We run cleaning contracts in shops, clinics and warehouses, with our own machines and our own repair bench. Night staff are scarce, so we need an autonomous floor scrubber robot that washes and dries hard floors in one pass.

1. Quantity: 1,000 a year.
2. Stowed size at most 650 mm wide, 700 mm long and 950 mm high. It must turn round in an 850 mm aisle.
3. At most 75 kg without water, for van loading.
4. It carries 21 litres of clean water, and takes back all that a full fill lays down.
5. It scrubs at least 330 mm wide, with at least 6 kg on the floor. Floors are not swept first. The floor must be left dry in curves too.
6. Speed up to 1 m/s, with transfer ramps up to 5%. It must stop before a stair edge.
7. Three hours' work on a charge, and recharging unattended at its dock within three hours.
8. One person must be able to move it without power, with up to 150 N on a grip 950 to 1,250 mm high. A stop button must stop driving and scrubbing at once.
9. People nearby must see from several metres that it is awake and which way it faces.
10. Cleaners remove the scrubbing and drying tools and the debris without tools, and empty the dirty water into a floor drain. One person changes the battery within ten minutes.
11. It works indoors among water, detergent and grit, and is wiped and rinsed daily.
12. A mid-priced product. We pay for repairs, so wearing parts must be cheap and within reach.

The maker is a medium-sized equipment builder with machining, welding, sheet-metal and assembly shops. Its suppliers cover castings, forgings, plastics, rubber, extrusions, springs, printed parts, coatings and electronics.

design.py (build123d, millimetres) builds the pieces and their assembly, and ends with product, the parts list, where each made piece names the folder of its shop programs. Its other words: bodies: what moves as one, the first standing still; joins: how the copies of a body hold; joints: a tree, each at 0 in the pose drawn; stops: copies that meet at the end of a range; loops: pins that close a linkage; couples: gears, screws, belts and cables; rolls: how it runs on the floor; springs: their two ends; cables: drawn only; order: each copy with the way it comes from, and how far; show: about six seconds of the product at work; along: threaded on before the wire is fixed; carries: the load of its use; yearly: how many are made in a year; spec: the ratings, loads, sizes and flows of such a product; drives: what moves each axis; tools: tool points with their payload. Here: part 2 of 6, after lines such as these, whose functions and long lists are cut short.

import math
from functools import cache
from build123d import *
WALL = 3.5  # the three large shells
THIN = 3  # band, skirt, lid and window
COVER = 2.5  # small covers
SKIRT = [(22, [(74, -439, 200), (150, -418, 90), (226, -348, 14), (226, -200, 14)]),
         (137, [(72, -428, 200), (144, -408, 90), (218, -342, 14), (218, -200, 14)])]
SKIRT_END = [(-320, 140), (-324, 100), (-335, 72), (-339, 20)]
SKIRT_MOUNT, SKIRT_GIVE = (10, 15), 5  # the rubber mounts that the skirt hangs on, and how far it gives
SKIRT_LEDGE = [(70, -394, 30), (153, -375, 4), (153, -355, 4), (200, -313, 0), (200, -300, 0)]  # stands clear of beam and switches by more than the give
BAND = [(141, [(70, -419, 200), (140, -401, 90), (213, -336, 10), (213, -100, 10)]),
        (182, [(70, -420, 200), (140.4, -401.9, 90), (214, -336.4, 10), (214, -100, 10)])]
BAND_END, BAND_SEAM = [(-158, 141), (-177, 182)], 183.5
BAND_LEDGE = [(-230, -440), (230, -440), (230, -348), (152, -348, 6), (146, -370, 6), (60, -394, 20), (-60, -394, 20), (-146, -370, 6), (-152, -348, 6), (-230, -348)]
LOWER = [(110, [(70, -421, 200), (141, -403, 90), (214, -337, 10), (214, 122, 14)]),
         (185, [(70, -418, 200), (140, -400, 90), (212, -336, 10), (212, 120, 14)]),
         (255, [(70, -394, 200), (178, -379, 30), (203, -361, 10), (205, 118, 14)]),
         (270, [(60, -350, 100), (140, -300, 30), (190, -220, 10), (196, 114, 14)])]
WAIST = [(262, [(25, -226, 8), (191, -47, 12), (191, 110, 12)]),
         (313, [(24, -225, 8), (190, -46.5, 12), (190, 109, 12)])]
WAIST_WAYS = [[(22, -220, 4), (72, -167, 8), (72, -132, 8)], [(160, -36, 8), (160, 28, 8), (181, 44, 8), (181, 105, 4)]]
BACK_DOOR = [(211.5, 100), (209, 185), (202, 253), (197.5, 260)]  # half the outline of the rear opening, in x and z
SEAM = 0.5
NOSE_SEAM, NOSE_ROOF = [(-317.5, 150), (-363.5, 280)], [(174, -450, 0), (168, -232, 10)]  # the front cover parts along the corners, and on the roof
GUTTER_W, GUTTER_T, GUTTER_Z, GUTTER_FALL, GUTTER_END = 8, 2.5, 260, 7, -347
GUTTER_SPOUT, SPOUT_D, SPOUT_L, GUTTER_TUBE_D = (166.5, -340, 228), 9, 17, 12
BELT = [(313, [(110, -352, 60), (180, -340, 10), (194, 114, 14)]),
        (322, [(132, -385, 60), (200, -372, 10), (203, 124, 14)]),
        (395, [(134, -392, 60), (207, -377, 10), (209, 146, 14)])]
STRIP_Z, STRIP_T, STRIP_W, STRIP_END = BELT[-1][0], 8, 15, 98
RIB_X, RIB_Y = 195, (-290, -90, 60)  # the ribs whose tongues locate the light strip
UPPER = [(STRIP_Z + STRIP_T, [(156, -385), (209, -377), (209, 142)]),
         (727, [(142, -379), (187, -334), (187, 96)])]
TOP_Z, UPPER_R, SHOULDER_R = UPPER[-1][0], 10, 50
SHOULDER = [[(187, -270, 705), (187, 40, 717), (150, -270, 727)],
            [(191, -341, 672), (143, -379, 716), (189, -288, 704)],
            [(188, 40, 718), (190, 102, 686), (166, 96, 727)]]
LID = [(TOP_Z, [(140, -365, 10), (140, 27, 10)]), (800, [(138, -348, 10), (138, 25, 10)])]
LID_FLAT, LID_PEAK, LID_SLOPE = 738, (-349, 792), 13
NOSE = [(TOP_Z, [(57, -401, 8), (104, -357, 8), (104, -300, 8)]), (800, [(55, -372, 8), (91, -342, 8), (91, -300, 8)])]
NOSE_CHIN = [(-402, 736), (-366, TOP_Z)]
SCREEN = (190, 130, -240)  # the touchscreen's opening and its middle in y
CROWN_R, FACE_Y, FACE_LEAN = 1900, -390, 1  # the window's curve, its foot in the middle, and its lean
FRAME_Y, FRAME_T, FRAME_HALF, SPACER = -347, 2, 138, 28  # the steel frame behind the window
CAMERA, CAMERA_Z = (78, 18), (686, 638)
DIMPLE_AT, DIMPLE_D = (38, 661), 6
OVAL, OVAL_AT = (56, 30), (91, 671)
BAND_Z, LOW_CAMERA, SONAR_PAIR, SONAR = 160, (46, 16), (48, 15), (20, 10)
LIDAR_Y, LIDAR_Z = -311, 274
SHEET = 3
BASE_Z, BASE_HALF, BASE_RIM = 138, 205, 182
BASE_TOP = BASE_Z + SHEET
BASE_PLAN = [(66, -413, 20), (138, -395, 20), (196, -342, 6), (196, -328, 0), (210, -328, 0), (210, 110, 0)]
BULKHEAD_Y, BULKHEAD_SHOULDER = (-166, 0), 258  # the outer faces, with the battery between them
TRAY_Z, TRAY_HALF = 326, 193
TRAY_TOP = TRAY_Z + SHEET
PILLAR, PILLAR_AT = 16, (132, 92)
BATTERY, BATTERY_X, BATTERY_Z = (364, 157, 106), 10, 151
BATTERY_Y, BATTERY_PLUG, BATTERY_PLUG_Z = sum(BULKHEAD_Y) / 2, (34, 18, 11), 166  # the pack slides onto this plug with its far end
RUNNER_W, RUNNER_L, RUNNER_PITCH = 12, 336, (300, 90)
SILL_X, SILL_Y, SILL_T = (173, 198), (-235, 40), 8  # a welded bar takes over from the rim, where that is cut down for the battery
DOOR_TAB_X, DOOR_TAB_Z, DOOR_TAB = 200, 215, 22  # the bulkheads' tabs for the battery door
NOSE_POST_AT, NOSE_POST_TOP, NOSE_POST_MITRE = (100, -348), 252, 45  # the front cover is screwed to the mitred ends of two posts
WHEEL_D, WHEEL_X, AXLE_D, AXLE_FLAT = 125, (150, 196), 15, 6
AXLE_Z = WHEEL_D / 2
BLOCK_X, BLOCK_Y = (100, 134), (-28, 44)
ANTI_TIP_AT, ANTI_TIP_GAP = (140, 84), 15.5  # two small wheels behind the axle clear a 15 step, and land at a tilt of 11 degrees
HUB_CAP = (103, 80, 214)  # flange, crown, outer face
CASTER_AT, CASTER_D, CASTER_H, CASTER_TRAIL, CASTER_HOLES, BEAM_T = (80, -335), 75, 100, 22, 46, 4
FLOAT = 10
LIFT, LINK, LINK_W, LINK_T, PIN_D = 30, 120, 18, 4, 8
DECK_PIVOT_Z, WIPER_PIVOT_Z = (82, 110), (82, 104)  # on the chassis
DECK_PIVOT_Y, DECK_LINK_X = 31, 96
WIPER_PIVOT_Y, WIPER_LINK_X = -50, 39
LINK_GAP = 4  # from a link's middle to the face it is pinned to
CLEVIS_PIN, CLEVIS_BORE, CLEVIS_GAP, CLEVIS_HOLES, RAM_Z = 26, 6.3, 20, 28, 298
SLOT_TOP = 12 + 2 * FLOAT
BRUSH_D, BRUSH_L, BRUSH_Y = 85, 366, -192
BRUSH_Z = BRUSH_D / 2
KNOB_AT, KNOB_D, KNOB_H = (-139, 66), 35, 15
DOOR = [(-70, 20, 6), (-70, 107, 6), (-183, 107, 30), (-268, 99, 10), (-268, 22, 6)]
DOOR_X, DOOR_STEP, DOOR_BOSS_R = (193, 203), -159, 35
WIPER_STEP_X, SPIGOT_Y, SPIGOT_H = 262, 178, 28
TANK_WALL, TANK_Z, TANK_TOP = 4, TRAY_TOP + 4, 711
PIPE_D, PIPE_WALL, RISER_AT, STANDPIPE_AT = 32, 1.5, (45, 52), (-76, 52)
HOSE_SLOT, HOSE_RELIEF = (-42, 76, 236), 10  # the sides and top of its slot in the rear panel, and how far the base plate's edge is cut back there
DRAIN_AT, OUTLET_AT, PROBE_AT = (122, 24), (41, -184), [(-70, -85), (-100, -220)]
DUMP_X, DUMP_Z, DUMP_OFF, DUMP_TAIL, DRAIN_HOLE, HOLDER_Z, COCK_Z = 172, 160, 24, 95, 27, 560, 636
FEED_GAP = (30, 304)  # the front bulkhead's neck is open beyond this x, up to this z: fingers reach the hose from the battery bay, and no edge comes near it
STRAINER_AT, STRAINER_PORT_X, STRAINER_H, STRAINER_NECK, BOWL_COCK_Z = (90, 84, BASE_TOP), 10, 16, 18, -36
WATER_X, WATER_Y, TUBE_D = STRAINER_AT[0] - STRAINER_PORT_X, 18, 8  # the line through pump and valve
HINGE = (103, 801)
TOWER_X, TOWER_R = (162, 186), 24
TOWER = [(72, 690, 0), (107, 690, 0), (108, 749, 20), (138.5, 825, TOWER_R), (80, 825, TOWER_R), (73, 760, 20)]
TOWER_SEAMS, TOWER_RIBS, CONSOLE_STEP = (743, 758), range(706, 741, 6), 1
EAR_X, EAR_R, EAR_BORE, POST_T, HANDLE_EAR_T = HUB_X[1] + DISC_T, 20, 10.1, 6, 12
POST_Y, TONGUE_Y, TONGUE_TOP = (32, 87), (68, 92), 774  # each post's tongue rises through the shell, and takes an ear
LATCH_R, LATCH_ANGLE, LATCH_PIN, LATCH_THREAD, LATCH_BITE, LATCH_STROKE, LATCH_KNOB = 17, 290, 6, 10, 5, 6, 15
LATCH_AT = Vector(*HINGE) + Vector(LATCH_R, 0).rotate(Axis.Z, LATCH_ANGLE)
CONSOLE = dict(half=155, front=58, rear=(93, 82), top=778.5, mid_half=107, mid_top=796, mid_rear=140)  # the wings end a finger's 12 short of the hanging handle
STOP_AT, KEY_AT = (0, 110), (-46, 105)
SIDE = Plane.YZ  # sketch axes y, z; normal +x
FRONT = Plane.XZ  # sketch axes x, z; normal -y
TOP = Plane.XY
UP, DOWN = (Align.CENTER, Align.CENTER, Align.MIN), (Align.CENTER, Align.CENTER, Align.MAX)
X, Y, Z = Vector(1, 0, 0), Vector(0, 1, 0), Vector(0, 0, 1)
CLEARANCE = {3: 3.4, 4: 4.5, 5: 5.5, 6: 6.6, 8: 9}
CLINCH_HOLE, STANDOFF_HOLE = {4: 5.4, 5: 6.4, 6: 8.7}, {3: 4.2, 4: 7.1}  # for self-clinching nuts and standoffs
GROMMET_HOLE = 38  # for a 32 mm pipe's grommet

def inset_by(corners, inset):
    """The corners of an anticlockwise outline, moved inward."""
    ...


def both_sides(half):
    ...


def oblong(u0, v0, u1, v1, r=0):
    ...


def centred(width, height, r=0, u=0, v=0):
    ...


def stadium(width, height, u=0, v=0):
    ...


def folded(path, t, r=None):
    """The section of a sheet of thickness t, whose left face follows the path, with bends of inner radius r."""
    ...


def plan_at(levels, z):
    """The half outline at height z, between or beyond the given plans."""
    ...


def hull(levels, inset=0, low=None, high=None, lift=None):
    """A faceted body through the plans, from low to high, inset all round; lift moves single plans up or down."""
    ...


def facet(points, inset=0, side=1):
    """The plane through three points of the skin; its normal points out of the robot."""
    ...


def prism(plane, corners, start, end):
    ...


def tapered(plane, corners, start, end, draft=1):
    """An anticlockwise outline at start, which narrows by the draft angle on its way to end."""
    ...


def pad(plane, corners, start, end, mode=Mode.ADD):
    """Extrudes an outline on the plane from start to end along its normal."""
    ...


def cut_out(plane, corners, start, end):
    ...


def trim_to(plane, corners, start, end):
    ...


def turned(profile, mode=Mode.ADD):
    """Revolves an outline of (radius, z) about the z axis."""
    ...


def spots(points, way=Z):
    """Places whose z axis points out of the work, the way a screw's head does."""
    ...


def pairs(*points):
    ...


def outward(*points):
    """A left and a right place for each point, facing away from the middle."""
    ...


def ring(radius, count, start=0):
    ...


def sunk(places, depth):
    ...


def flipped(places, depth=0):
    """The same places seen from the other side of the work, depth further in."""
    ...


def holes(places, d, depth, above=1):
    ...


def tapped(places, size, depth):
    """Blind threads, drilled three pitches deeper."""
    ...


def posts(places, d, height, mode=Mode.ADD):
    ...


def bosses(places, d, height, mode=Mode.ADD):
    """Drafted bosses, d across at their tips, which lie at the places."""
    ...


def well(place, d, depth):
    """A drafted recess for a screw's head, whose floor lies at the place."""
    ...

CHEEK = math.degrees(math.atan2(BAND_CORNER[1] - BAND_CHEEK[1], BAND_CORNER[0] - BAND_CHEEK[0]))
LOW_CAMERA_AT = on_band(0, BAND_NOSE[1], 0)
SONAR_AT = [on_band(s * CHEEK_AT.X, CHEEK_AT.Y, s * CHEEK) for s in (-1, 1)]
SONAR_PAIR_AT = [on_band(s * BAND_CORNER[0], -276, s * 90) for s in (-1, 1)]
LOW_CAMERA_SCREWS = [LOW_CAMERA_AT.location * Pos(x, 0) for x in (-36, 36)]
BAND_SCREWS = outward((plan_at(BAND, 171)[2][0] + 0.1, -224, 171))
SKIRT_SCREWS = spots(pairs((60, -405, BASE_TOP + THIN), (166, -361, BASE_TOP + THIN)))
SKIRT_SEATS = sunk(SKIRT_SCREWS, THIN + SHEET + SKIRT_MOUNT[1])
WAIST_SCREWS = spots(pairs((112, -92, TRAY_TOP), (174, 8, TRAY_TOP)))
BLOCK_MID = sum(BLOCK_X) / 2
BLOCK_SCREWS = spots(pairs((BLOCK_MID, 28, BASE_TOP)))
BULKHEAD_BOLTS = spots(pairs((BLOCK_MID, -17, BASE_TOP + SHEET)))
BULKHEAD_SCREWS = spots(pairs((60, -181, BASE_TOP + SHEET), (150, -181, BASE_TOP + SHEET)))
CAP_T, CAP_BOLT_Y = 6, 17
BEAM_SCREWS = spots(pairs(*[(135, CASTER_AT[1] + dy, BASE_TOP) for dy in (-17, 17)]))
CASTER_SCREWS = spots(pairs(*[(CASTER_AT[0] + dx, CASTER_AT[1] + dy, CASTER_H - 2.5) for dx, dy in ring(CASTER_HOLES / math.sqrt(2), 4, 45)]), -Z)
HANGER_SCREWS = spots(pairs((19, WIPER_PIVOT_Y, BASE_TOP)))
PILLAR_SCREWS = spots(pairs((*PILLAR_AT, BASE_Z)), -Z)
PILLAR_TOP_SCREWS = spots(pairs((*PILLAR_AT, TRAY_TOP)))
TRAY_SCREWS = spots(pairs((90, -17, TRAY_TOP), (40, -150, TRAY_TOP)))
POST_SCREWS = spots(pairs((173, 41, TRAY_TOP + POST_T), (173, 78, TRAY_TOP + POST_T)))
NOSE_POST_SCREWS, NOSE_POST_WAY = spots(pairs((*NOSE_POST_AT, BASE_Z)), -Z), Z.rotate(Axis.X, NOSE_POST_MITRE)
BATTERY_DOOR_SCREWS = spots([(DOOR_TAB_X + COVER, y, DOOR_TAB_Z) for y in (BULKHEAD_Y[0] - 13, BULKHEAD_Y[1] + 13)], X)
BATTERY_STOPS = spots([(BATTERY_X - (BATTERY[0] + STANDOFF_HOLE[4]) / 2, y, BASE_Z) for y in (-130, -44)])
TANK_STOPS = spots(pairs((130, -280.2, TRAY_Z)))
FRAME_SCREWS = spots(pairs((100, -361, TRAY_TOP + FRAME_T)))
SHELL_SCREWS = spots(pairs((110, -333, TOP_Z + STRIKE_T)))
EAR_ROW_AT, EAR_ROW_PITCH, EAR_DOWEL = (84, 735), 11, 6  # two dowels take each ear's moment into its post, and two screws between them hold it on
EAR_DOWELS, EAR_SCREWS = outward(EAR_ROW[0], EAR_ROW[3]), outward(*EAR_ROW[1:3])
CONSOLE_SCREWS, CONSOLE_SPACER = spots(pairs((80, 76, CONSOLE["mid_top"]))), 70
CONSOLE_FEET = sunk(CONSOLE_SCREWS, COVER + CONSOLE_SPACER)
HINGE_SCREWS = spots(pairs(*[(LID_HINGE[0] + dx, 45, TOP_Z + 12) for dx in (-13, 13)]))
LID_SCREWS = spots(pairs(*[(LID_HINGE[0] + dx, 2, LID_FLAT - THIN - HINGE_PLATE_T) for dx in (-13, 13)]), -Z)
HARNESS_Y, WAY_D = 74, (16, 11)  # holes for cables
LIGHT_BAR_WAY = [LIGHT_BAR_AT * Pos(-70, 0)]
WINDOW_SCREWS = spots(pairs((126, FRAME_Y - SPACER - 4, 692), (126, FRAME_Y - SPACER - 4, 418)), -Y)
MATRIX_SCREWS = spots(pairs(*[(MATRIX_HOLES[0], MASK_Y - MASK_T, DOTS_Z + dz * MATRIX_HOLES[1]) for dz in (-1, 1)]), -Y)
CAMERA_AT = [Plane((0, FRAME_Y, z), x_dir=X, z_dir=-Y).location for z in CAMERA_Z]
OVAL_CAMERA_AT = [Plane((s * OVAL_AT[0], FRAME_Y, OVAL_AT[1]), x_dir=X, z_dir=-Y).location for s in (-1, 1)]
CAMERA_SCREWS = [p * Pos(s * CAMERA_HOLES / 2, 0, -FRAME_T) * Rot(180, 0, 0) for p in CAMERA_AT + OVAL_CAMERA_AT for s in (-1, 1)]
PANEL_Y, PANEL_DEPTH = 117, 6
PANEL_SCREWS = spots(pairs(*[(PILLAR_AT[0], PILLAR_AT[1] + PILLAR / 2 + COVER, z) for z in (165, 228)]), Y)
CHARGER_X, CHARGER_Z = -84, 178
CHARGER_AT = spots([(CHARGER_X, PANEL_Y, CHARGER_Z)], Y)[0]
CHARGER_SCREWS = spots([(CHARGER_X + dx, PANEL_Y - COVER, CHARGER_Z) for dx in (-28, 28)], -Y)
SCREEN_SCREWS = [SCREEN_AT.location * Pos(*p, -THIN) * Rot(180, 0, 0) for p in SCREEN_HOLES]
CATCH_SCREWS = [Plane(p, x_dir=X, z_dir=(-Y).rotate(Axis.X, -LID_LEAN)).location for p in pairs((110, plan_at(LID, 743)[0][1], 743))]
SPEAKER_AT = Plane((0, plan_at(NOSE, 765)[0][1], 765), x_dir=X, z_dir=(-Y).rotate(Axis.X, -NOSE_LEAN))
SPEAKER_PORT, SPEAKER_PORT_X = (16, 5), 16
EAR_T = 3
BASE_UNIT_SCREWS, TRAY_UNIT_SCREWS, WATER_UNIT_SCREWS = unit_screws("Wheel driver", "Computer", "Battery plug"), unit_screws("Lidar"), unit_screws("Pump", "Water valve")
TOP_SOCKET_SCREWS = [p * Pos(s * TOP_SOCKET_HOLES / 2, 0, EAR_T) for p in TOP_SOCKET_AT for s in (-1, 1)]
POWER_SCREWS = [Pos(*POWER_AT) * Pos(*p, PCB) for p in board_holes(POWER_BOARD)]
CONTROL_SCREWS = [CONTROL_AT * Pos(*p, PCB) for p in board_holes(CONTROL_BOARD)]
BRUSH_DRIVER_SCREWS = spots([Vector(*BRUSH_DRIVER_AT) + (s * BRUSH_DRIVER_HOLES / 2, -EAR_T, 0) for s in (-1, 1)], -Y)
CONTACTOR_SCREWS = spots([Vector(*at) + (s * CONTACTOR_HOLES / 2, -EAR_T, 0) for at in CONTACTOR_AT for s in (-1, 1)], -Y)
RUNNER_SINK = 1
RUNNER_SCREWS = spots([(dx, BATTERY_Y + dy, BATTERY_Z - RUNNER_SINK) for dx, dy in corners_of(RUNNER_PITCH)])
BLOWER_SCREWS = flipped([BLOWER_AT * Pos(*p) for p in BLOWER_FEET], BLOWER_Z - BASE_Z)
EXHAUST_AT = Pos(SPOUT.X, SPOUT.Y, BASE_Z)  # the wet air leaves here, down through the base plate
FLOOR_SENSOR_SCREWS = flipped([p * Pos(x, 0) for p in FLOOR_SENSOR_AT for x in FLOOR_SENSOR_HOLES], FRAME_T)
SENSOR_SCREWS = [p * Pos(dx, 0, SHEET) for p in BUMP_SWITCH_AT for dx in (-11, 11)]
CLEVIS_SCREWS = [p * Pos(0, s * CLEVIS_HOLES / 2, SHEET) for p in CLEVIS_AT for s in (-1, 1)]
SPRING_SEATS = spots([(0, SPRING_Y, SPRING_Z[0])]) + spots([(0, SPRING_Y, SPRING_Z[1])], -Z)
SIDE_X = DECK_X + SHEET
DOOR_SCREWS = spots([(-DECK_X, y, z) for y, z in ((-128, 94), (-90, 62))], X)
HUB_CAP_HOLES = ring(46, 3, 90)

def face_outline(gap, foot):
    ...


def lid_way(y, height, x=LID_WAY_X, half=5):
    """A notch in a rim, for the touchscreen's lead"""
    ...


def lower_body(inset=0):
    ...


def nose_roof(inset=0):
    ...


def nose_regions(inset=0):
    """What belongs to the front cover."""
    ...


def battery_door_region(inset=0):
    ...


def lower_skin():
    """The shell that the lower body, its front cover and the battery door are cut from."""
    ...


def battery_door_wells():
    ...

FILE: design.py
def make_battery_door():
    """Its two ribs press the battery, through a rubber pad, against its stops."""
    tip, middle = BATTERY_X + BATTERY[0] / 2 + BATTERY_Z - BASE_TOP - 1, BATTERY_Y
    with BuildPart() as door:
        add(lower_skin())
        add(battery_door_region(SEAM), mode=Mode.INTERSECT)
        ribs = [tapered(SIDE, centred(120, 2.2, 0, middle, DOOR_TAB_Z + dz), tip + 9, tip) for dz in (-12, 8)]
        feet = [p * Solid.make_cone(7, 7.2, 10) for p in sunk(BATTERY_DOOR_SCREWS, COVER)]
        add([solid & lower_body(WALL / 2) for solid in ribs + feet])
        add(battery_door_wells(), mode=Mode.SUBTRACT)
        holes(BATTERY_DOOR_SCREWS, CLEARANCE[4], 4)
    return door.part


def waist_ways(start, end):
    return [tapered(TOP, both_sides(half), start, end, 2) for half in WAIST_WAYS]


def over_gutter(drop=0):
    """What lies above the gutter's sloping floor, or so far below it."""
    floor = Plane((0, NOSE_ROOF[-1][1], GUTTER_Z - drop), x_dir=X, z_dir=Z.rotate(Axis.X, GUTTER_FALL))
    return prism(floor, centred(400, 500), 0, 100)


def gutter():
    low, high = GUTTER_SPOUT[2], LOWER[-1][0]
    behind = lambda y, start, end: tapered(TOP, oblong(-200, y, 200, -200), start, end)
    with BuildPart() as trough:
        add(nose_roof(-GUTTER_T) & over_gutter(GUTTER_T) & behind(GUTTER_END - GUTTER_T, low, high) & lower_body(WALL / 2))
        add(nose_roof(GUTTER_W + GUTTER_T), mode=Mode.SUBTRACT)
        add(nose_roof() - Pos(0, 0, -SEAM) * lower_body(WALL), mode=Mode.SUBTRACT)
        bosses(spots(pairs(GUTTER_SPOUT), -Z), SPOUT_D, SPOUT_L + 1)
        lip = tapered(TOP, inset_by(both_sides(NOSE_ROOF), GUTTER_W), low, high)
        add((nose_roof() & over_gutter() & behind(GUTTER_END, high, low)) - lip, mode=Mode.SUBTRACT)
        bosses(spots(pairs(GUTTER_SPOUT), -Z), SPOUT_D - 3.5, SPOUT_L + 4, Mode.SUBTRACT)
    return trough.part


def make_lower_body():
    top, trough = WAIST[-1][0], gutter()
    with BuildPart() as shell:
        add(lower_skin())
        add([*nose_regions(), battery_door_region()], mode=Mode.SUBTRACT)
        add(trough)
        add(waist_ways(top - 6, top + 1), mode=Mode.SUBTRACT)
        bosses([p * Rot(180, 0, 0) for p in sunk(WAIST_SCREWS, TRAY_TOP - top + 12)], 8, 10)
        holes(WAIST_SCREWS, 3.1, 30)
    return shell.part


@cache
def belt_body(inset=0, high=STRIP_Z):
    return hull(BELT, inset, high=high, lift={BELT[0][0]: inset, BELT[1][0]: 0.6 * inset})


# The belt's floor reaches under every port of the tanks. Its openings: round the bulkheads' heads with their clevises and the leads, and one for each pipe and pillar
KERB, BELT_DRAINS, CONSOLE_WAY = (2, 3), pairs((175, -110, BELT[0][0] + WALL)), (-172, 98)
BELT_WAYS = [[(-22, -219, 3), (22, -219, 3), (22, -169, 3), (62, -169, 3), (62, -134, 4), (-62, -134, 4), (-62, -172, 4)], both_sides([(156, -35, 4), (156, 4, 4), (17, 4, 4), (17, 38, 4)])]
# The face's USB plugs, 6.5 thick, slide in the 9.5 between floor and tray, and up a ramp onto the kerb at the waist's nose. A hole in the tray leaves them 13.5 there,
# and room to tip down; a ring pad round it carries the clean tank, and keeps water on the tray out of the waist.
PLUG_RAMP, PLUG_RAMP_END, PLUG_WAY_AT, PLUG_WAY_D, RING_PAD_D = 6, -204, (0, -227), 50, 66
BELT_HOLES = [((0, LIDAR_Y), 50), (STANDPIPE_AT, 36), (RISER_AT, 44), (DRAIN_AT, 29), (OUTLET_AT, 24), (CONSOLE_WAY, 16), *[(p[:2], 26) for p in pairs((*PILLAR_AT, 0))]]


def make_belt_panel():
    """Its floor is the tanks' drip tray: kerbs stand round its openings, and two holes let a leak out beside the waist, outside the body."""
    floor = BELT[0][0]
    with BuildPart() as shell:
        add(belt_body())
        add(belt_body(WALL, 410), mode=Mode.SUBTRACT)
        upstand = tapered(TOP, strip_outline(0.8), STRIP_Z, STRIP_Z + STRIP_T) - tapered(TOP, strip_outline(3.3), STRIP_Z, STRIP_Z + STRIP_T, -1)
        add(upstand & tapered(TOP, oblong(-220, STRIP_END + 1, 220, 160), STRIP_Z, STRIP_Z + STRIP_T))  # closes the gap behind the light strip
        for x, y, _ in pairs(*[(RIB_X, y, 0) for y in RIB_Y]):
            rib = [(-1.4, floor), (1.4, floor), (0.7, STRIP_Z + STRIP_T - 1), (-0.7, STRIP_Z + STRIP_T - 1)]
            side = math.copysign(1, x)
            outline = [(x - side, floor + 7), (x + side * 4, BELT[1][0]), (x + side * 11.5, STRIP_Z), (x + side * 6.5, STRIP_Z), (x + side * 6, 420), (x + side * 0.5, 420)]
            add(prism(SIDE, [(y + u, z) for u, z in rib], -220, 220) & prism(FRONT, outline, -y - 5, -y + 5))
        bosses(sunk(WAIST_SCREWS, SHEET), 9, TRAY_Z - floor - 2)
        holes(WAIST_SCREWS, CLEARANCE[4], 20)
        (kerb, height), wet = KERB, floor + WALL
        for outline in BELT_WAYS:
            pad(TOP, inset_by(outline, -kerb), wet, wet + height)
        ramp = tapered(TOP, inset_by(BELT_WAYS[0], -kerb - PLUG_RAMP), wet, wet + height, math.degrees(math.atan2(PLUG_RAMP, height)))
        add(ramp & prism(TOP, oblong(-60, -240, 60, PLUG_RAMP_END), wet, wet + height))
        for at, d in BELT_HOLES:
            posts(spots([(*at, wet)]), d + 2 * kerb, height)
        add([tapered(TOP, outline, wet + height, floor) for outline in BELT_WAYS], mode=Mode.SUBTRACT)
        for at, d in BELT_HOLES:
            bosses(spots([(*at, floor)], -Z), d, WALL + height, Mode.SUBTRACT)
        holes(spots(BELT_DRAINS), 10, WALL)
    return shell.part


def strip_outline(inset):
    (nose, corner, rear) = BELT[-1][1]
    return inset_by(both_sides([nose, (*corner[:2], 20), rear]), inset)


def make_light_strip():
    with BuildPart() as strip:
        pad(TOP, strip_outline(0.5), STRIP_Z, STRIP_Z + STRIP_T)
        cut_out(TOP, strip_outline(0.5 + STRIP_W), STRIP_Z, STRIP_Z + STRIP_T)
        cut_out(TOP, oblong(-220, STRIP_END, 220, 160), STRIP_Z, STRIP_Z + STRIP_T)
        for x, y, _ in pairs(*[(RIB_X - 1, y + 3 * shift, 0) for y, shift in zip(RIB_Y, (1, 0, -1))]):  # the outer notches bear on their tongues
            cut_out(TOP, centred(16, 8, 1, x, y), STRIP_Z, STRIP_Z + STRIP_T)
    return strip.part


def band_windows():
    """The sensor openings, and the way that each widens."""
    slant, gap = math.radians(CHEEK), 0.8
    corner = centred((SONAR[0] + gap) * math.cos(slant) + THIN * math.sin(slant), SONAR[1] + gap, 3.5)
    windows = [("-Y", LOW_CAMERA_AT, stadium(LOW_CAMERA[0] + gap, LOW_CAMERA[1] + gap), 4), *[("-Y", at, corner, 12) for at in SONAR_AT],
               *[(way, at, stadium(SONAR_PAIR[0] + gap, SONAR_PAIR[1] + gap), 4) for way, at in zip(("-X", "+X"), SONAR_PAIR_AT)]]
    frames = {"-Y": (X, -Y), "-X": (Y, -X), "+X": (Y, X)}
    return [(way, tapered(Plane(at.origin - at.z_dir * (THIN / 2), *frames[way]), outline, -depth, 100, -1)) for way, at, outline, depth in windows]


def band_ledge():
    return prism(TOP, BAND_LEDGE, BAND[0][0] - 2, BAND[0][0] + THIN)


def band_end():
    low, high = BAND[0][0], BAND[1][0]
    return prism(SIDE, [(-50, low), (-50, high), BAND_END[1], BAND_END[0]], -220, 220)


def band_moulding():
    low, high = BAND[0][0], BAND[1][0]
    with BuildPart() as band:
        add(hull(BAND))
        add(hull(BAND, THIN, low - 1, high + 1) - band_ledge(), mode=Mode.SUBTRACT)
        add([band_end(), *[window for _, window in band_windows()]], mode=Mode.SUBTRACT)
        holes(SKIRT_SCREWS, CLEARANCE[4], 5)
    return band.part


def make_sensor_band():
    with BuildPart() as band:
        add(band_moulding())
        holes(BAND_SCREWS, CLEARANCE[3], 5)
        holes(LOW_CAMERA_SCREWS, CLEARANCE[3], 4)
    return band.part


def skirt_end():
    return prism(SIDE, [(-100, SKIRT_END[-1][1]), (-100, SKIRT_END[0][1]), *SKIRT_END], -240, 240)


def skirt_wells():
    return [well(p, SKIRT_MOUNT[0] + 2 * SKIRT_GIVE, SKIRT_MOUNT[1]) for p in SKIRT_SEATS]


def make_skirt():
    low, high = SKIRT[0][0], SKIRT[1][0]
    with BuildPart() as skirt:
        add(hull(SKIRT))
        fillet(skirt.edges().group_by(Axis.Z)[-1], 4)
        room = hull(SKIRT, THIN, low - 1, high - THIN)
        add(room.fillet(1.5, room.edges().group_by(Axis.Z)[-1]), mode=Mode.SUBTRACT)
        cut_out(TOP, both_sides(SKIRT_LEDGE), high - 5, high + 1)
        add(skirt_end(), mode=Mode.SUBTRACT)
        bosses(flipped(SKIRT_SEATS, THIN), SKIRT_MOUNT[0] + 2 * (SKIRT_GIVE + COVER), high - SKIRT_SEATS[0].position.Z + THIN)
        add(skirt_wells(), mode=Mode.SUBTRACT)
        holes(SKIRT_SEATS, CLEARANCE[4], THIN + 1)
    return skirt.part


@cache
def lid_body(inset=0):
    foot = TOP_Z - (2 if inset else 0)
    with BuildPart() as body:
        add(hull(LID, inset, foot))
        add(hull(NOSE, inset, foot))
        knee = LID_PEAK[0] + (LID_PEAK[1] - LID_FLAT) / math.tan(math.radians(LID_SLOPE))
        crest = [(60, 700), (60, LID_FLAT), (knee, LID_FLAT, 60), (*LID_PEAK, 14), (LID_PEAK[0] - 70, LID_PEAK[1] - 22), (LID_PEAK[0] - 70, 700)]
        trim_to(SIDE, inset_by(crest, inset), -150, 150)
    return body.part


def lid_chin():
    return prism(SIDE, [(NOSE_CHIN[0][0] - 8, NOSE_CHIN[0][1] + 2), (NOSE_CHIN[0][0] - 8, TOP_Z), NOSE_CHIN[1]], -150, 150)


def lid_relief():
    """The rear rim is cut away for the touchscreen's lead, and where it would sweep the waste tank's collar"""
    return lid_way(LID[0][1][1][1], 7, 0, 92)


def screen_opening():
    slope = math.cos(math.radians(LID_SLOPE))
    return tapered(TOP, centred(SCREEN[0] + 3, SCREEN[1] * slope + 6, 6, 0, SCREEN[2]), 795, 740)


def speaker_ports():
    _, y, z = SPEAKER_AT.origin
    return [tapered(FRONT, stadium(*SPEAKER_PORT, side * SPEAKER_PORT_X, z), -y - 6, 460, -0.6) for side in (-1, 1)]


def lid_moulding():
    with BuildPart() as lid:
        add(lid_body())
        add(lid_body(THIN), mode=Mode.SUBTRACT)
        add([lid_chin(), screen_opening(), *speaker_ports(), lid_relief()], mode=Mode.SUBTRACT)
        holes(LID_SCREWS, CLEARANCE[5], 7)
    return lid.part


def make_lid():
    with BuildPart() as lid:
        add(lid_moulding())
        holes(SCREEN_SCREWS + CATCH_SCREWS, CLEARANCE[3], 4)
    return lid.part


def crown(inset=0):
    """The body that the window's face is part of."""
    axis = Plane((0, FACE_Y + CROWN_R, UPPER[0][0]), x_dir=X, z_dir=Z.rotate(Axis.X, -FACE_LEAN)).offset(-100)
    return Pos(0, 0, CROWN_R * math.sin(math.radians(FACE_LEAN))) * Solid.make_cylinder(CROWN_R - inset, 500, axis)


def window_recesses():
    """The openings for the four cameras, the wells for the screws' heads, and the dimple between the cameras."""
    dimple = well(spots([(DIMPLE_AT[0], FACE_Y + (DIMPLE_AT[1] - UPPER[0][0]) * math.tan(math.radians(FACE_LEAN)) + 1.2, DIMPLE_AT[1])], -Y)[0], DIMPLE_D, 4)
    lenses = [(CAMERA, 0, z) for z in CAMERA_Z] + [(OVAL, s * OVAL_AT[0], OVAL_AT[1]) for s in (-1, 1)]
    return [tapered(FRONT, stadium(size[0] + 0.6, size[1] + 0.6, x, z), 376, 392, -1) for size, x, z in lenses] + [well(p, 8.2, 12) for p in WINDOW_SCREWS] + [dimple]


def make_face_window():
    with BuildPart() as window:
        pad(FRONT, face_outline(1, UPPER[0][0] + 0.5), 370, 400)
        add(crown(), mode=Mode.INTERSECT)
        for z in CAMERA_Z:
            add(prism(FRONT, stadium(CAMERA[0] + 8, CAMERA[1] + 8, 0, z), 370, 400) & crown(-1.2))
        add(crown(THIN), mode=Mode.SUBTRACT)
        for place in WINDOW_SCREWS:
            add(place * Pos(0, 0, -4) * Solid.make_cone(4.6, 6, 14) & crown(1))
        add(window_recesses(), mode=Mode.SUBTRACT)
        holes(WINDOW_SCREWS, CLEARANCE[4], 6)
    return window.part


def console_body(inset=0):
    foot, c = TOP_Z - (2 if inset else 0), CONSOLE
    wings = [(TOP_Z, [(c["half"], c["front"], 6), (c["half"], c["rear"][0], 6)]), (c["top"], [(c["half"] - 1, c["front"] + 1.5, 6), (c["half"] - 1, c["rear"][1], 6)])]
    heights = [TOP_Z, *[z + dz for z in TOWER_SEAMS for dz in (-1, 1)], c["top"]]  # the towers' seams run on across the wings' fronts, as steps
    wings = [(z, [(front[0], front[1] + CONSOLE_STEP * (k // 2), front[2]), rear]) for k, z in enumerate(heights) for front, rear in [plan_at(wings, z)]]
    middle = [(TOP_Z, [(c["mid_half"] + 2, c["front"] + 4, 10), (c["mid_half"] + 2, c["mid_rear"], 14)]), (c["mid_top"], [(c["mid_half"], c["front"] + 8, 10), (c["mid_half"], c["mid_rear"] - 3, 14)])]
    bodies = [hull(levels, inset, foot, levels[-1][0] - inset) for levels in (wings, middle)]
    return Solid.fuse(*[b.fillet(4 - inset, b.edges().group_by(Axis.Z)[-1]) for b in bodies])


def console_notches():
    return [tapered(TOP, centred(12, 20, 0, side * CONSOLE["half"], EAR_SCREWS[0].position.Y), TOP_Z - 1, TONGUE_TOP - 1) for side in (-1, 1)] + [lid_way(CONSOLE["front"], 10)]


def console_moulding():
    with BuildPart() as console:
        add(console_body())
        add([console_body(COVER), *console_notches()], mode=Mode.SUBTRACT)
        holes(CONSOLE_SCREWS, CLEARANCE[4], 4)
        bosses(spots([(*p, CONSOLE["mid_top"] - 4) for p in (STOP_AT, KEY_AT)], -Z), 22.3, 6, Mode.SUBTRACT)  # 22 mm panel holes
    return console.part


def make_console():
    with BuildPart() as console:
        add(console_moulding())
        holes(LIGHT_BAR_WAY, CLEARANCE[4], COVER + 1)
    return console.part


def tower_body(inset=0):
    outline = inset_by([(y, 680 if z < 700 and inset else z, r) for y, z, r in TOWER], inset)
    body = tapered(SIDE, outline, TOWER_X[0] - (1 if inset else 0), TOWER_X[1] - inset)
    return body.fillet(4 - inset, [e for e in body.edges().group_by(Axis.X)[-1] if e.bounding_box().max.Z > 700])


def tower_seat():
    """What the cover leaves free for the shell's rear corner."""
    corner = tapered(SIDE, oblong(60, 670, 104.5, TOP_Z + 1), TOWER_X[0] - 2, 200).split(facet(SHOULDER[2], -0.8), Keep.BOTTOM)
    return corner.fuse(tapered(SIDE, oblong(60, 670, 120, TOWER[0][1] + 8), TOWER_X[0] - 2, 200))


def tower_well():
    return well(spots([(TOWER_X[1] - 6, *HINGE)], X)[0], 7.8, 7)


def tower_seams():
    """Two grooves across the cover's front, and the ribbing of its back."""
    front, (y0, z0, _), (y1, z1, _) = TOWER[-1][0] + 0.6, *TOWER[1:3]
    outlines = [oblong(front - 4, z - 1, front + 0.4, z + 1) for z in TOWER_SEAMS]
    outlines += [oblong(y0 + (y1 - y0) * (z - z0) / (z1 - z0) - 0.9, z - 1.5, y1 + 4, z + 1.5) for z in TOWER_RIBS]
    return [tapered(SIDE, outline, TOWER_X[1], TOWER_X[0]) for outline in outlines]


def tower_moulding():
    with BuildPart() as cover:
        add(tower_body())
        add([tower_body(COVER), tower_seat(), *tower_seams()], mode=Mode.SUBTRACT)
        bosses(spots([(TOWER_X[1] - 8.5, *HINGE)], -X), 12, 7)
        add(tower_well(), mode=Mode.SUBTRACT)
        holes(spots([(TOWER_X[1], *HINGE)], X), CLEARANCE[4], 12)
    return cover.part


LATCH_WAY = spots([(TOWER_X[1], LATCH_AT.X, LATCH_AT.Y)], X)


def make_left_tower_cover():
    with BuildPart() as cover:
        add(tower_moulding())
        holes(LATCH_WAY, LATCH_KNOB + 1, COVER)
    return cover.part


def make_right_tower_cover():
    with BuildPart() as cover:
        add(mirror(tower_moulding(), about=Plane.YZ, mode=Mode.PRIVATE))
    return cover.part


def panel_body(inset=0):
    _, knee, shoulder, top = BACK_DOOR
    outline = inset_by(both_sides([(knee[0], BASE_TOP, 8), (*knee, 100), (*shoulder, 10), (*top, 5)]), 1 + inset)
    return tapered(FRONT, outline, -PANEL_Y + PANEL_DEPTH + (1 if inset else 0), -PANEL_Y + inset)


def panel_hose_slots():
    """For the suction hose, as far as it swings, and for the dump hose."""
    return [prism(FRONT, [(x0, 130), (x1, 130), (x1, top, 17), (x0, top, 17)], -130, -100) for x0, x1, top in (HOSE_SLOT, (DUMP_X - 18, DUMP_X + 18, DUMP_Z + 18))]


def panel_wells():
    return [well(p, 9, PANEL_Y - p.position.Y + 1) for p in PANEL_SCREWS]

def make_rear_panel():
    depth = PANEL_Y - PILLAR_AT[1] - PILLAR / 2
    with BuildPart() as panel:
        add(panel_body())
        add([panel_body(COVER), *panel_hose_slots()], mode=Mode.SUBTRACT)
        feet = [p * Rot(180, 0, 0) for p in sunk(PANEL_SCREWS, COVER)]
        bosses(feet, 14, depth - 1)
        add(panel_wells(), mode=Mode.SUBTRACT)
        holes(PANEL_SCREWS, CLEARANCE[4], 4)
        holes(CHARGER_SCREWS, CLEARANCE[4], 4)
        holes([CHARGER_AT], 16, 4)
        for k in range(5):  # dry air for the blower's motor and the drivers
            for x in (CHARGER_X, 170):
                cut_out(FRONT, stadium(70 if x < 0 else 50, 4, x, 206 + 8 * k), -PANEL_Y - 1, -PANEL_Y + 4)
    return panel.part


def door_body(inset=0):
    """The cover of the deck's door, drawn on the +x side: a low plate, the hopper's housing and the roller's boss."""
    start, outline = SIDE_X - (1 if inset else 0), inset_by(DOOR, inset)
    housing = inset_by(oblong(DOOR_STEP, DOOR[0][1] + 0.5, DOOR[0][0] - 0.5, DOOR[1][1] - 0.5, 6), inset)
    boss = Solid.make_cone(DOOR_BOSS_R + 0.5 - inset, DOOR_BOSS_R - inset, DOOR_X[1] - 1 - inset - start, Plane((start, BRUSH_Y, BRUSH_Z), z_dir=X))
    boss = boss.fillet(3.5 - inset, boss.edges().group_by(Axis.X)[-1])
    return tapered(SIDE, outline, start, DOOR_X[0] - inset).fuse(tapered(SIDE, housing, start, DOOR_X[1] - inset), boss).mirror(Plane.YZ)


def make_door_cover():
    with BuildPart() as cover:
        add(door_body())
        add(door_body(COVER), mode=Mode.SUBTRACT)
        reach = DOOR_X[1] - SIDE_X
        bosses(sunk(DOOR_SCREWS, SHEET), 6.5, reach - 1)
        holes(sunk(DOOR_SCREWS, SHEET), 2.3, 10, 0)
        bosses(spots([(-SIDE_X, *KNOB_AT)], X), 11, reach - 1)
        holes(spots([(-SIDE_X, *KNOB_AT)], X), CLEARANCE[5], reach + 1)
    return cover.part


def make_hub_cap():
    flange, crown_d, height = HUB_CAP[0] / 2, HUB_CAP[1] / 2, HUB_CAP[2] - WHEEL_X[1]
    with BuildPart() as cap:
        turned([(0, height), (crown_d, height, 4), (crown_d + 1, COVER, 1), (flange, COVER, 1), (flange, 0), (crown_d + 1 - COVER, 0, 3), (crown_d - COVER, height - COVER, 1.5), (0, height - COVER)])
        holes(spots([(*p, COVER) for p in HUB_CAP_HOLES]), CLEARANCE[3], 4)
    return cap.part


def make_deck_knob():
    r, height = KNOB_D / 2, KNOB_H
    with BuildPart() as knob:
        turned([(2.5, 0), (7.5, 0), (7.8, height - COVER, 1), (r - COVER - 0.3, height - COVER, 1), (r - COVER, 0), (r, 0), (r - 0.4, height, 3), (5.2, height, 0.5), (5, COVER + 5.5), (2.6, COVER + 5.5), (2.5, COVER + 3.5)])
        cut_out(TOP, ring(8 / math.sqrt(3), 6), COVER, COVER + 3.5)  # moulded round the head of an ISO 4017 M5 bolt
    return knob.part


# ---- Chassis: laser-cut and bent stainless sheet
DECK_WINDOW, WIPER_WINDOW = oblong(-20, -230, 20, -162, 4), oblong(-20, 22, 20, 80, 4)
BRUSH_WAY, WHEEL_WAY, CHEEK_WAY, BUMPER_WAY, TRAY_WAY_X, BATTERY_WAY = (-36, -207), (50, 13), (174, -300), (56, -378), 60, (-184, 163)  # holes for cables
BASE_WAYS, TRAY_WAYS = spots([(*BRUSH_WAY, BASE_TOP), *pairs((*WHEEL_WAY, BASE_TOP))]), spots([(*CONSOLE_WAY, TRAY_TOP)])
SENSOR_WAYS = spots(pairs((*CHEEK_WAY, BASE_TOP), (*BUMPER_WAY, BASE_TOP)) + [(WATER_X, WATER_Y, BASE_TOP)])
BATTERY_WAYS = [spots([(BATTERY_WAY[0], y, BATTERY_WAY[1])], way)[0] for y, way in zip(BULKHEAD_Y, (-Y, Y))]


RIM_RAMP = 40


def make_base_plate():
    inner = BASE_HALF - SHEET
    with BuildPart() as plate:
        pad(FRONT, folded([(-inner, BASE_RIM), (-inner, BASE_TOP), (inner, BASE_TOP), (inner, BASE_RIM)], SHEET), -120, 420)
        trim_to(TOP, both_sides(BASE_PLAN), BASE_Z, BASE_RIM)
        for window in (DECK_WINDOW, WIPER_WINDOW):
            cut_out(TOP, window, BASE_Z, BASE_TOP)
        cut_out(TOP, oblong(HOSE_SLOT[0], BASE_PLAN[-1][1] - HOSE_RELIEF, HOSE_SLOT[1], SPIGOT_Y, 6), BASE_Z, BASE_TOP)  # the suction hose passes clear of the cut edge
        cut_out(SIDE, centred(58, 20, 4, SONAR_PAIR_AT[0].origin.Y, BAND_Z + 1), -210, 210)
        front, rear, low, top = BULKHEAD_Y[0] + SHEET, BULKHEAD_Y[1] - SHEET, BATTERY_Z - 1, BASE_RIM + 10
        cut_out(SIDE, [(front - RIM_RAMP, top), (front - 8, low, 30), (rear + 8, low, 30), (rear + RIM_RAMP, top)], inner - 1, BASE_HALF)  # the battery slides out here
        holes(spots(pairs((*GUTTER_SPOUT[:2], BASE_TOP))), GUTTER_TUBE_D + 0.5, 4)
        holes(spots([STRAINER_AT]), 22.3, 4)
        holes(BASE_WAYS, WAY_D[0], 4)
        holes(flipped([EXHAUST_AT]), GROMMET_HOLE, 4)
        holes(RUNNER_SCREWS, 4, BATTERY_Z - BASE_Z)
        holes(SENSOR_WAYS, WAY_D[1], 4)
        holes(BLOCK_SCREWS + BULKHEAD_BOLTS, CLEARANCE[8], 7)
        holes(BULKHEAD_SCREWS, CLINCH_HOLE[6], 7)
        holes(SPRING_SEATS[1:], CLINCH_HOLE[5], 4)
        holes(flipped(BATTERY_STOPS), STANDOFF_HOLE[4], 4)
        holes(BEAM_SCREWS + HANGER_SCREWS + PILLAR_SCREWS + NOSE_POST_SCREWS, CLEARANCE[6], 4)
        holes(SKIRT_SCREWS + BLOWER_SCREWS + SENSOR_SCREWS, CLEARANCE[4], 7)
        holes(BASE_UNIT_SCREWS, 3, 7)
        holes(BAND_SCREWS, 3, 14)
        holes(POWER_SCREWS, STANDOFF_HOLE[3], 13)
    return plate.part


def make_battery_sill():
    with BuildPart() as sill:
        pad(TOP, oblong(SILL_X[0], SILL_Y[0], SILL_X[1], SILL_Y[1]), BASE_TOP, BASE_TOP + SILL_T)
    return sill.part


def bulkhead_outline(half):
    """Its left foot is cut away for the sill and its weld."""
    side, notch = [(198, 176, 3), (184, 186, 3), (184, 250, 6), (half, BULKHEAD_SHOULDER, 6), (half, TRAY_TOP)], (SILL_X[0] - 5, BASE_TOP + SILL_T + 3)
    return [(notch[0], BASE_Z), (*notch, 3), (198, notch[1]), *both_sides(side), (-198, BASE_Z)]


def door_tab(path, screw):
    """A tab at a bulkhead's left end, with the seat of a nut for the battery door."""
    pad(TOP, folded(path, SHEET), DOOR_TAB_Z - 12, DOOR_TAB_Z + 12)
    holes([screw], CLINCH_HOLE[4], 6)


def make_rear_bulkhead():
    face, low, high = BULKHEAD_Y[1] - SHEET, BASE_TOP + SHEET, TRAY_Z - SHEET
    with BuildPart() as wall:
        pad(SIDE, folded([(-31, low), (face, low), (face, high), (-31, high)], SHEET), -200, 200)
        trim_to(FRONT, bulkhead_outline(152), -5, 40)
        door_tab([(DOOR_TAB_X, BULKHEAD_Y[1] + DOOR_TAB), (DOOR_TAB_X, face), (180, face)], BATTERY_DOOR_SCREWS[1])
        for side in (-1, 1):
            cut_out(FRONT, centred(70, 40, 8, side * 96, 288), -1, 5)
        holes(BATTERY_WAYS[1:], WAY_D[0], 4)
        holes(BULKHEAD_BOLTS, CLEARANCE[8], 4)
        holes(spots(pairs((BLOCK_MID, -17, TRAY_Z))), 10, 4)  # the key's way to the axle bolts
        holes(TRAY_SCREWS[:2], CLINCH_HOLE[6], 7)
        holes(CLEVIS_SCREWS[2:4], CLEARANCE[5], 7)
        holes(WATER_UNIT_SCREWS, 3, 7)
    return wall.part


def make_front_bulkhead():
    face, low, half = BULKHEAD_Y[0], BASE_TOP + SHEET, 58
    with BuildPart() as wall:
        pad(SIDE, folded([(-194, low), (face, low), (face, TRAY_Z), (-138, TRAY_Z)], SHEET), -200, 200)
        trim_to(FRONT, bulkhead_outline(half), 130, 200)
        door_tab([(180, face + SHEET), (DOOR_TAB_X, face + SHEET), (DOOR_TAB_X, face - DOOR_TAB)], BATTERY_DOOR_SCREWS[0])
        cut_out(FRONT, oblong(-24, BASE_Z, 24, 170, 4), 160, 200)
        holes(BATTERY_WAYS[:1], WAY_D[0], 4)
        holes(CONTROL_SCREWS, STANDOFF_HOLE[3], 13)
        holes(BULKHEAD_SCREWS, CLEARANCE[6], 4)
        holes(TRAY_SCREWS[2:], CLINCH_HOLE[6], 7)
        holes(CLEVIS_SCREWS[:2], CLEARANCE[5], 7)
        holes(BRUSH_DRIVER_SCREWS + CONTACTOR_SCREWS, 3, 7)
        cut_out(FRONT, [(FEED_GAP[0], BULKHEAD_SHOULDER, 6), (2 * half, BULKHEAD_SHOULDER), (half, FEED_GAP[1] + 8), (half, FEED_GAP[1], 6), (*FEED_GAP, 6)], -face - SHEET, -face)
    return wall.part


STRAP_Z = BATTERY_Z + BATTERY[2] + 1 + SHEET


def make_battery_strap():
    """Bridges the battery, and holds the nuts of both actuators' clevises."""
    front, rear, top = BULKHEAD_Y[0] + 2 * SHEET, BULKHEAD_Y[1] - 2 * SHEET, RAM_Z + 21.5
    with BuildPart() as strap:
        pad(SIDE, folded([(front, top), (front, STRAP_Z), (rear, STRAP_Z), (rear, top)], SHEET), -30, 30)
        holes(CLEVIS_SCREWS[:4], CLINCH_HOLE[5], 10)
    return strap.part


def make_caster_beam():
    floor = CASTER_H + BEAM_T
    with BuildPart() as beam:
        pad(FRONT, folded([(-146, BASE_Z), (-118, BASE_Z), (-118, floor), (118, floor), (118, BASE_Z), (146, BASE_Z)], BEAM_T), -CASTER_AT[1] - 32, -CASTER_AT[1] + 32)
        holes(BEAM_SCREWS + CASTER_SCREWS, CLINCH_HOLE[6], 8)
    return beam.part


def make_tank_tray():
    inner = TRAY_HALF - SHEET
    with BuildPart() as tray:
        pad(FRONT, folded([(-inner, 348), (-inner, TRAY_TOP), (inner, TRAY_TOP), (inner, 348)], SHEET), -120, 380)
        trim_to(TOP, both_sides([(128, -376, 10), (184, -365, 4), (184, -350), (200, -350), (200, 116)]), TRAY_Z, 350)
        for (x, y), d in ((RISER_AT, 54), (STANDPIPE_AT, 54), (DRAIN_AT, 44), (OUTLET_AT, 38), ((0, LIDAR_Y), 50), (PLUG_WAY_AT, PLUG_WAY_D), *[(p, 28) for p in PROBE_AT]):
            holes(spots([(x, y, TRAY_TOP)]), d, 4)
        holes(TRAY_WAYS, WAY_D[0], 4)
        for side in (-1, 1):
            cut_out(TOP, centred(32, 52, 6, side * TRAY_WAY_X, LIDAR_Y), TRAY_Z, TRAY_TOP)
        holes(TRAY_SCREWS + PILLAR_TOP_SCREWS, CLEARANCE[6], 4)
        holes(WAIST_SCREWS, CLEARANCE[4], 4)
        holes(POST_SCREWS, CLINCH_HOLE[6], POST_T + SHEET + 1)
        holes(FRAME_SCREWS, CLINCH_HOLE[5], 7)
        holes(flipped(TANK_STOPS), STANDOFF_HOLE[4], 4)
        holes(TRAY_UNIT_SCREWS, 3, 7)
    return tray.part


PILLAR_ENDS = spots([(0, 0, 0)], -Z) + spots([(0, 0, TRAY_Z - BASE_TOP)])
PILLAR_SIDE = spots([(0, PILLAR / 2, p.position.Z - BASE_TOP) for p in PANEL_SCREWS[::2]], Y)
PILLAR_THREAD = 15


def make_pillar():
    with BuildPart() as pillar:
        Box(PILLAR, PILLAR, TRAY_Z - BASE_TOP, align=UP)
        tapped(PILLAR_ENDS, 6, PILLAR_THREAD)
        holes(PILLAR_SIDE, 4, PILLAR)
    return pillar.part


NOSE_POST_END, NOSE_THREAD = spots([(0, 0, NOSE_POST_TOP - BASE_TOP)], NOSE_POST_WAY), 15


def make_cover_post():
    with BuildPart() as post:
        Box(PILLAR, PILLAR, NOSE_POST_TOP - BASE_TOP + PILLAR, align=UP)
        split(bisect_by=Plane(NOSE_POST_END[0]), keep=Keep.BOTTOM)
        tapped(PILLAR_ENDS[:1], 6, PILLAR_THREAD)
        holes(NOSE_POST_END, 4, NOSE_THREAD)
    return post.part


def make_left_handle_post():
    """Its tongue takes the handle's load in the plane of the sheet; its flange carries the shell, a lid hinge, the console and a socket of the harness."""
    top, foot, split_y = TOP_Z - WALL, TRAY_TOP + POST_T, TONGUE_Y[0] - POST_T
    with BuildPart() as post:
        pad(FRONT, folded([(18, top), (EAR_X, top), (EAR_X, foot), (186, foot)], POST_T), -POST_Y[1], -POST_Y[0])
        cut_out(TOP, [(94, split_y, 4), (170, split_y), (170, 100), (94, 100)], top - 3 * POST_T, TOP_Z)
        cut_out(TOP, [(0, 0), (68, 0), (68, HARNESS_Y - 12, 8), (0, HARNESS_Y - 12)], top - POST_T, top)
        holes(TOP_SOCKET_SCREWS[2:], 3, EAR_T + POST_T)
        pad(SIDE, [(TONGUE_Y[0], 640), (POST_Y[1], 640), (TONGUE_Y[1], 680), (TONGUE_Y[1], TONGUE_TOP, 4), (TONGUE_Y[0], TONGUE_TOP, 4)], EAR_X - POST_T, EAR_X)
        holes(POST_SCREWS[1::2], CLEARANCE[6], POST_T + 1)  # drilled after bending, as they lie only 2 from the bend
        holes(EAR_SCREWS[1::2], 5, HANDLE_EAR_T + POST_T + 1)  # the sheet is thick enough for threads
        holes(EAR_DOWELS[1::2], EAR_DOWEL, HANDLE_EAR_T + POST_T + 1)
        holes(HINGE_SCREWS[1::2], 5, 12 + WALL + POST_T + 1)
        holes(CONSOLE_FEET[1:], 4, POST_T + 1)
    return post.part


def make_right_handle_post():
    with BuildPart() as post:
        add(mirror(make_left_handle_post(), about=Plane.YZ, mode=Mode.PRIVATE))
    return post.part


def make_face_frame():
    foot, top = TRAY_TOP + FRAME_T, TOP_Z - WALL
    with BuildPart() as frame:
        pad(SIDE, folded([(-372, foot), (FRAME_Y, foot), (FRAME_Y, top), (-322, top)], FRAME_T), -FRAME_HALF, FRAME_HALF)
        trim_to(FRONT, both_sides([(FRAME_HALF, TRAY_Z), (FRAME_HALF, 700, 4), (120, 712, 4), (120, TOP_Z)]), 320, 380)
        for window in (oblong(-108, 440, 108, 600, 12), oblong(-108, 346, 108, 404, 12)):
            cut_out(FRONT, window, -FRAME_Y - 3, -FRAME_Y + 1)
        for place in CAMERA_AT + OVAL_CAMERA_AT:  # for the angled plugs
            cut_out(Plane(place), oblong(-8, -22, 8, 6, 2), -FRAME_T, 0)
        holes(CAMERA_SCREWS + FLOOR_SENSOR_SCREWS, CLEARANCE[3], 3)
        holes(FRAME_SCREWS, CLEARANCE[5], 3)
        holes(SHELL_SCREWS, CLINCH_HOLE[4], 8)
        holes(WINDOW_SCREWS, CLINCH_HOLE[4], 36)
        holes(MATRIX_SCREWS, STANDOFF_HOLE[3], 18)
    return frame.part


BLOCK_HALF, BLOCK_FOOT, BLOCK_BORE = (BLOCK_X[1] - BLOCK_X[0]) / 2, AXLE_Z - AXLE_FLAT + 0.3, (98, 24)
SEAT_R = AXLE_D / 2 + 0.05
AXLE_SEAT = [(-SEAT_R, BLOCK_FOOT, 1), (-SEAT_R, AXLE_Z + AXLE_D / 2, SEAT_R), (SEAT_R, AXLE_Z + AXLE_D / 2, SEAT_R), (SEAT_R, BLOCK_FOOT, 1)]
BLOCK = [(BLOCK_Y[0], BLOCK_FOOT, 1), *AXLE_SEAT, (34, BLOCK_FOOT, 3), (BLOCK_Y[1], 67, 8), (BLOCK_Y[1], BASE_Z, 1), (BLOCK_Y[0], BASE_Z, 1)]
BLOCK_THREADS = spots([(0, y, BLOCK_FOOT) for y in (-CAP_BOLT_Y, CAP_BOLT_Y)], -Z) + spots([(0, p.position.Y, BASE_Z) for p in (BLOCK_SCREWS[0], BULKHEAD_BOLTS[0])])
BOLT_THREAD, PIN_THREAD = 19, 11.5


def make_axle_block():
    """Holds a hub motor's axle by its flat, and carries the deck's links."""
    with BuildPart() as block:
        pad(SIDE, BLOCK, -BLOCK_HALF, BLOCK_HALF)
        holes(spots([(BLOCK_HALF, 0, BLOCK_BORE[0])], X), BLOCK_BORE[1], 2 * BLOCK_HALF)
        tapped(BLOCK_THREADS, 8, BOLT_THREAD)
        tapped(outward(*[(BLOCK_HALF, DECK_PIVOT_Y, z) for z in DECK_PIVOT_Z]), 6, PIN_THREAD)
    return block.part


def make_axle_cap():
    """Clamps the axle's flat; its tail carries an anti-tip wheel. The right one is the left one turned over."""
    x, y = ANTI_TIP_AT[0] - BLOCK_MID, ANTI_TIP_AT[1]
    with BuildPart() as cap:
        pad(TOP, [(-BLOCK_HALF, -28, 4), (BLOCK_HALF, -28, 4), (BLOCK_HALF, 40, 20), (x + 11, y - 10, 20), (x + 11, y + 11, 8), (x - 11, y + 11, 8), (x - 12, y - 12, 20), (-BLOCK_HALF, 40, 20)], 0, CAP_T)
        holes(spots([(0, dy, CAP_T) for dy in (-CAP_BOLT_Y, CAP_BOLT_Y)]), CLEARANCE[8], CAP_T)
        holes(spots([(x, y, CAP_T)]), 6, CAP_T)
    return cap.part


RUNNER_H, COUNTERSINK = BATTERY_Z - BASE_TOP, 9 + 2 * RUNNER_SINK
RUNNER_HOLES = spots([(s * RUNNER_PITCH[0] / 2, 0, RUNNER_H) for s in (-1, 1)])


def make_battery_runner():
    """Its bevel leads the battery up from the sill."""
    end = RUNNER_L / 2
    with BuildPart() as runner:
        pad(FRONT, [(-end, 0), (end, 0), (end - RUNNER_H, RUNNER_H), (-end, RUNNER_H)], -RUNNER_W / 2, RUNNER_W / 2)
        with Locations(*RUNNER_HOLES):
            CounterSinkHole(CLEARANCE[4] / 2, COUNTERSINK / 2, counter_sink_angle=90)
    return runner.part


TANK_PAD, BATTERY_PAD = centred(24, 100, 4), centred(40, 110, 4)


def make_tank_pad():
    with BuildPart() as strip:
        pad(TOP, TANK_PAD, 0, TANK_Z - TRAY_TOP)
    return strip.part


def make_ring_pad():
    with BuildPart() as washer:
        Cylinder(RING_PAD_D / 2, TANK_Z - TRAY_TOP, align=UP)
        holes(spots([(0, 0, 0)], -Z), PLUG_WAY_D, TANK_Z - TRAY_TOP)
    return washer.part


def make_battery_pad():
    with BuildPart() as strip:
        pad(TOP, BATTERY_PAD, 0, BATTERY_Z - BASE_TOP)
    return strip.part


# ---- Lifts
def make_lift_link():
    with BuildPart() as link:
        pad(TOP, stadium(LINK + LINK_W, LINK_W), -LINK_T / 2, LINK_T / 2)
        holes(spots([(s * LINK / 2, 0, LINK_T / 2) for s in (-1, 1)]), PIN_D + 2, LINK_T)
    return link.part


CLEVIS_W, CLEVIS_H, SLOTTED_H, SLOT_L = 40, CLEVIS_PIN + 8, SLOT_TOP + 8, 2 * FLOAT + 6.1  # from 40 x 3 flat bar
CLEVIS_FIXINGS, CLEVIS_EYES = spots([(0, s * CLEVIS_HOLES / 2, SHEET) for s in (-1, 1)]), outward((CLEVIS_GAP / 2 + SHEET, 0, CLEVIS_PIN))
HANGER_W, HANGER_HALF, HANGER_TIP = 25, WIPER_LINK_X - LINK_GAP, WIPER_PIVOT_Z[0] - 10  # from 25 x 4 flat bar
HANGER_THREADS = outward(*[(HANGER_HALF, WIPER_PIVOT_Y, z) for z in WIPER_PIVOT_Z])


def make_clevis():
    half = CLEVIS_GAP / 2
    with BuildPart() as clevis:
        pad(FRONT, folded([(-half, CLEVIS_H), (-half, SHEET), (half, SHEET), (half, CLEVIS_H)], SHEET), -CLEVIS_W / 2, CLEVIS_W / 2)
        holes(CLEVIS_FIXINGS, CLEARANCE[5], SHEET)
        holes(CLEVIS_EYES, CLEVIS_BORE, SHEET)
    return clevis.part


def make_slotted_clevis():
    half, top = CLEVIS_GAP / 2, SLOTTED_H
    with BuildPart() as clevis:
        pad(FRONT, folded([(-half, top), (-half, SHEET), (half, SHEET), (half, top)], SHEET), -CLEVIS_W / 2, CLEVIS_W / 2)
        holes(CLEVIS_FIXINGS, CLEARANCE[5], SHEET)
        cut_out(SIDE, stadium(CLEVIS_BORE, SLOT_L, 0, SLOT_TOP - FLOAT), -half - SHEET, half + SHEET)
    return clevis.part
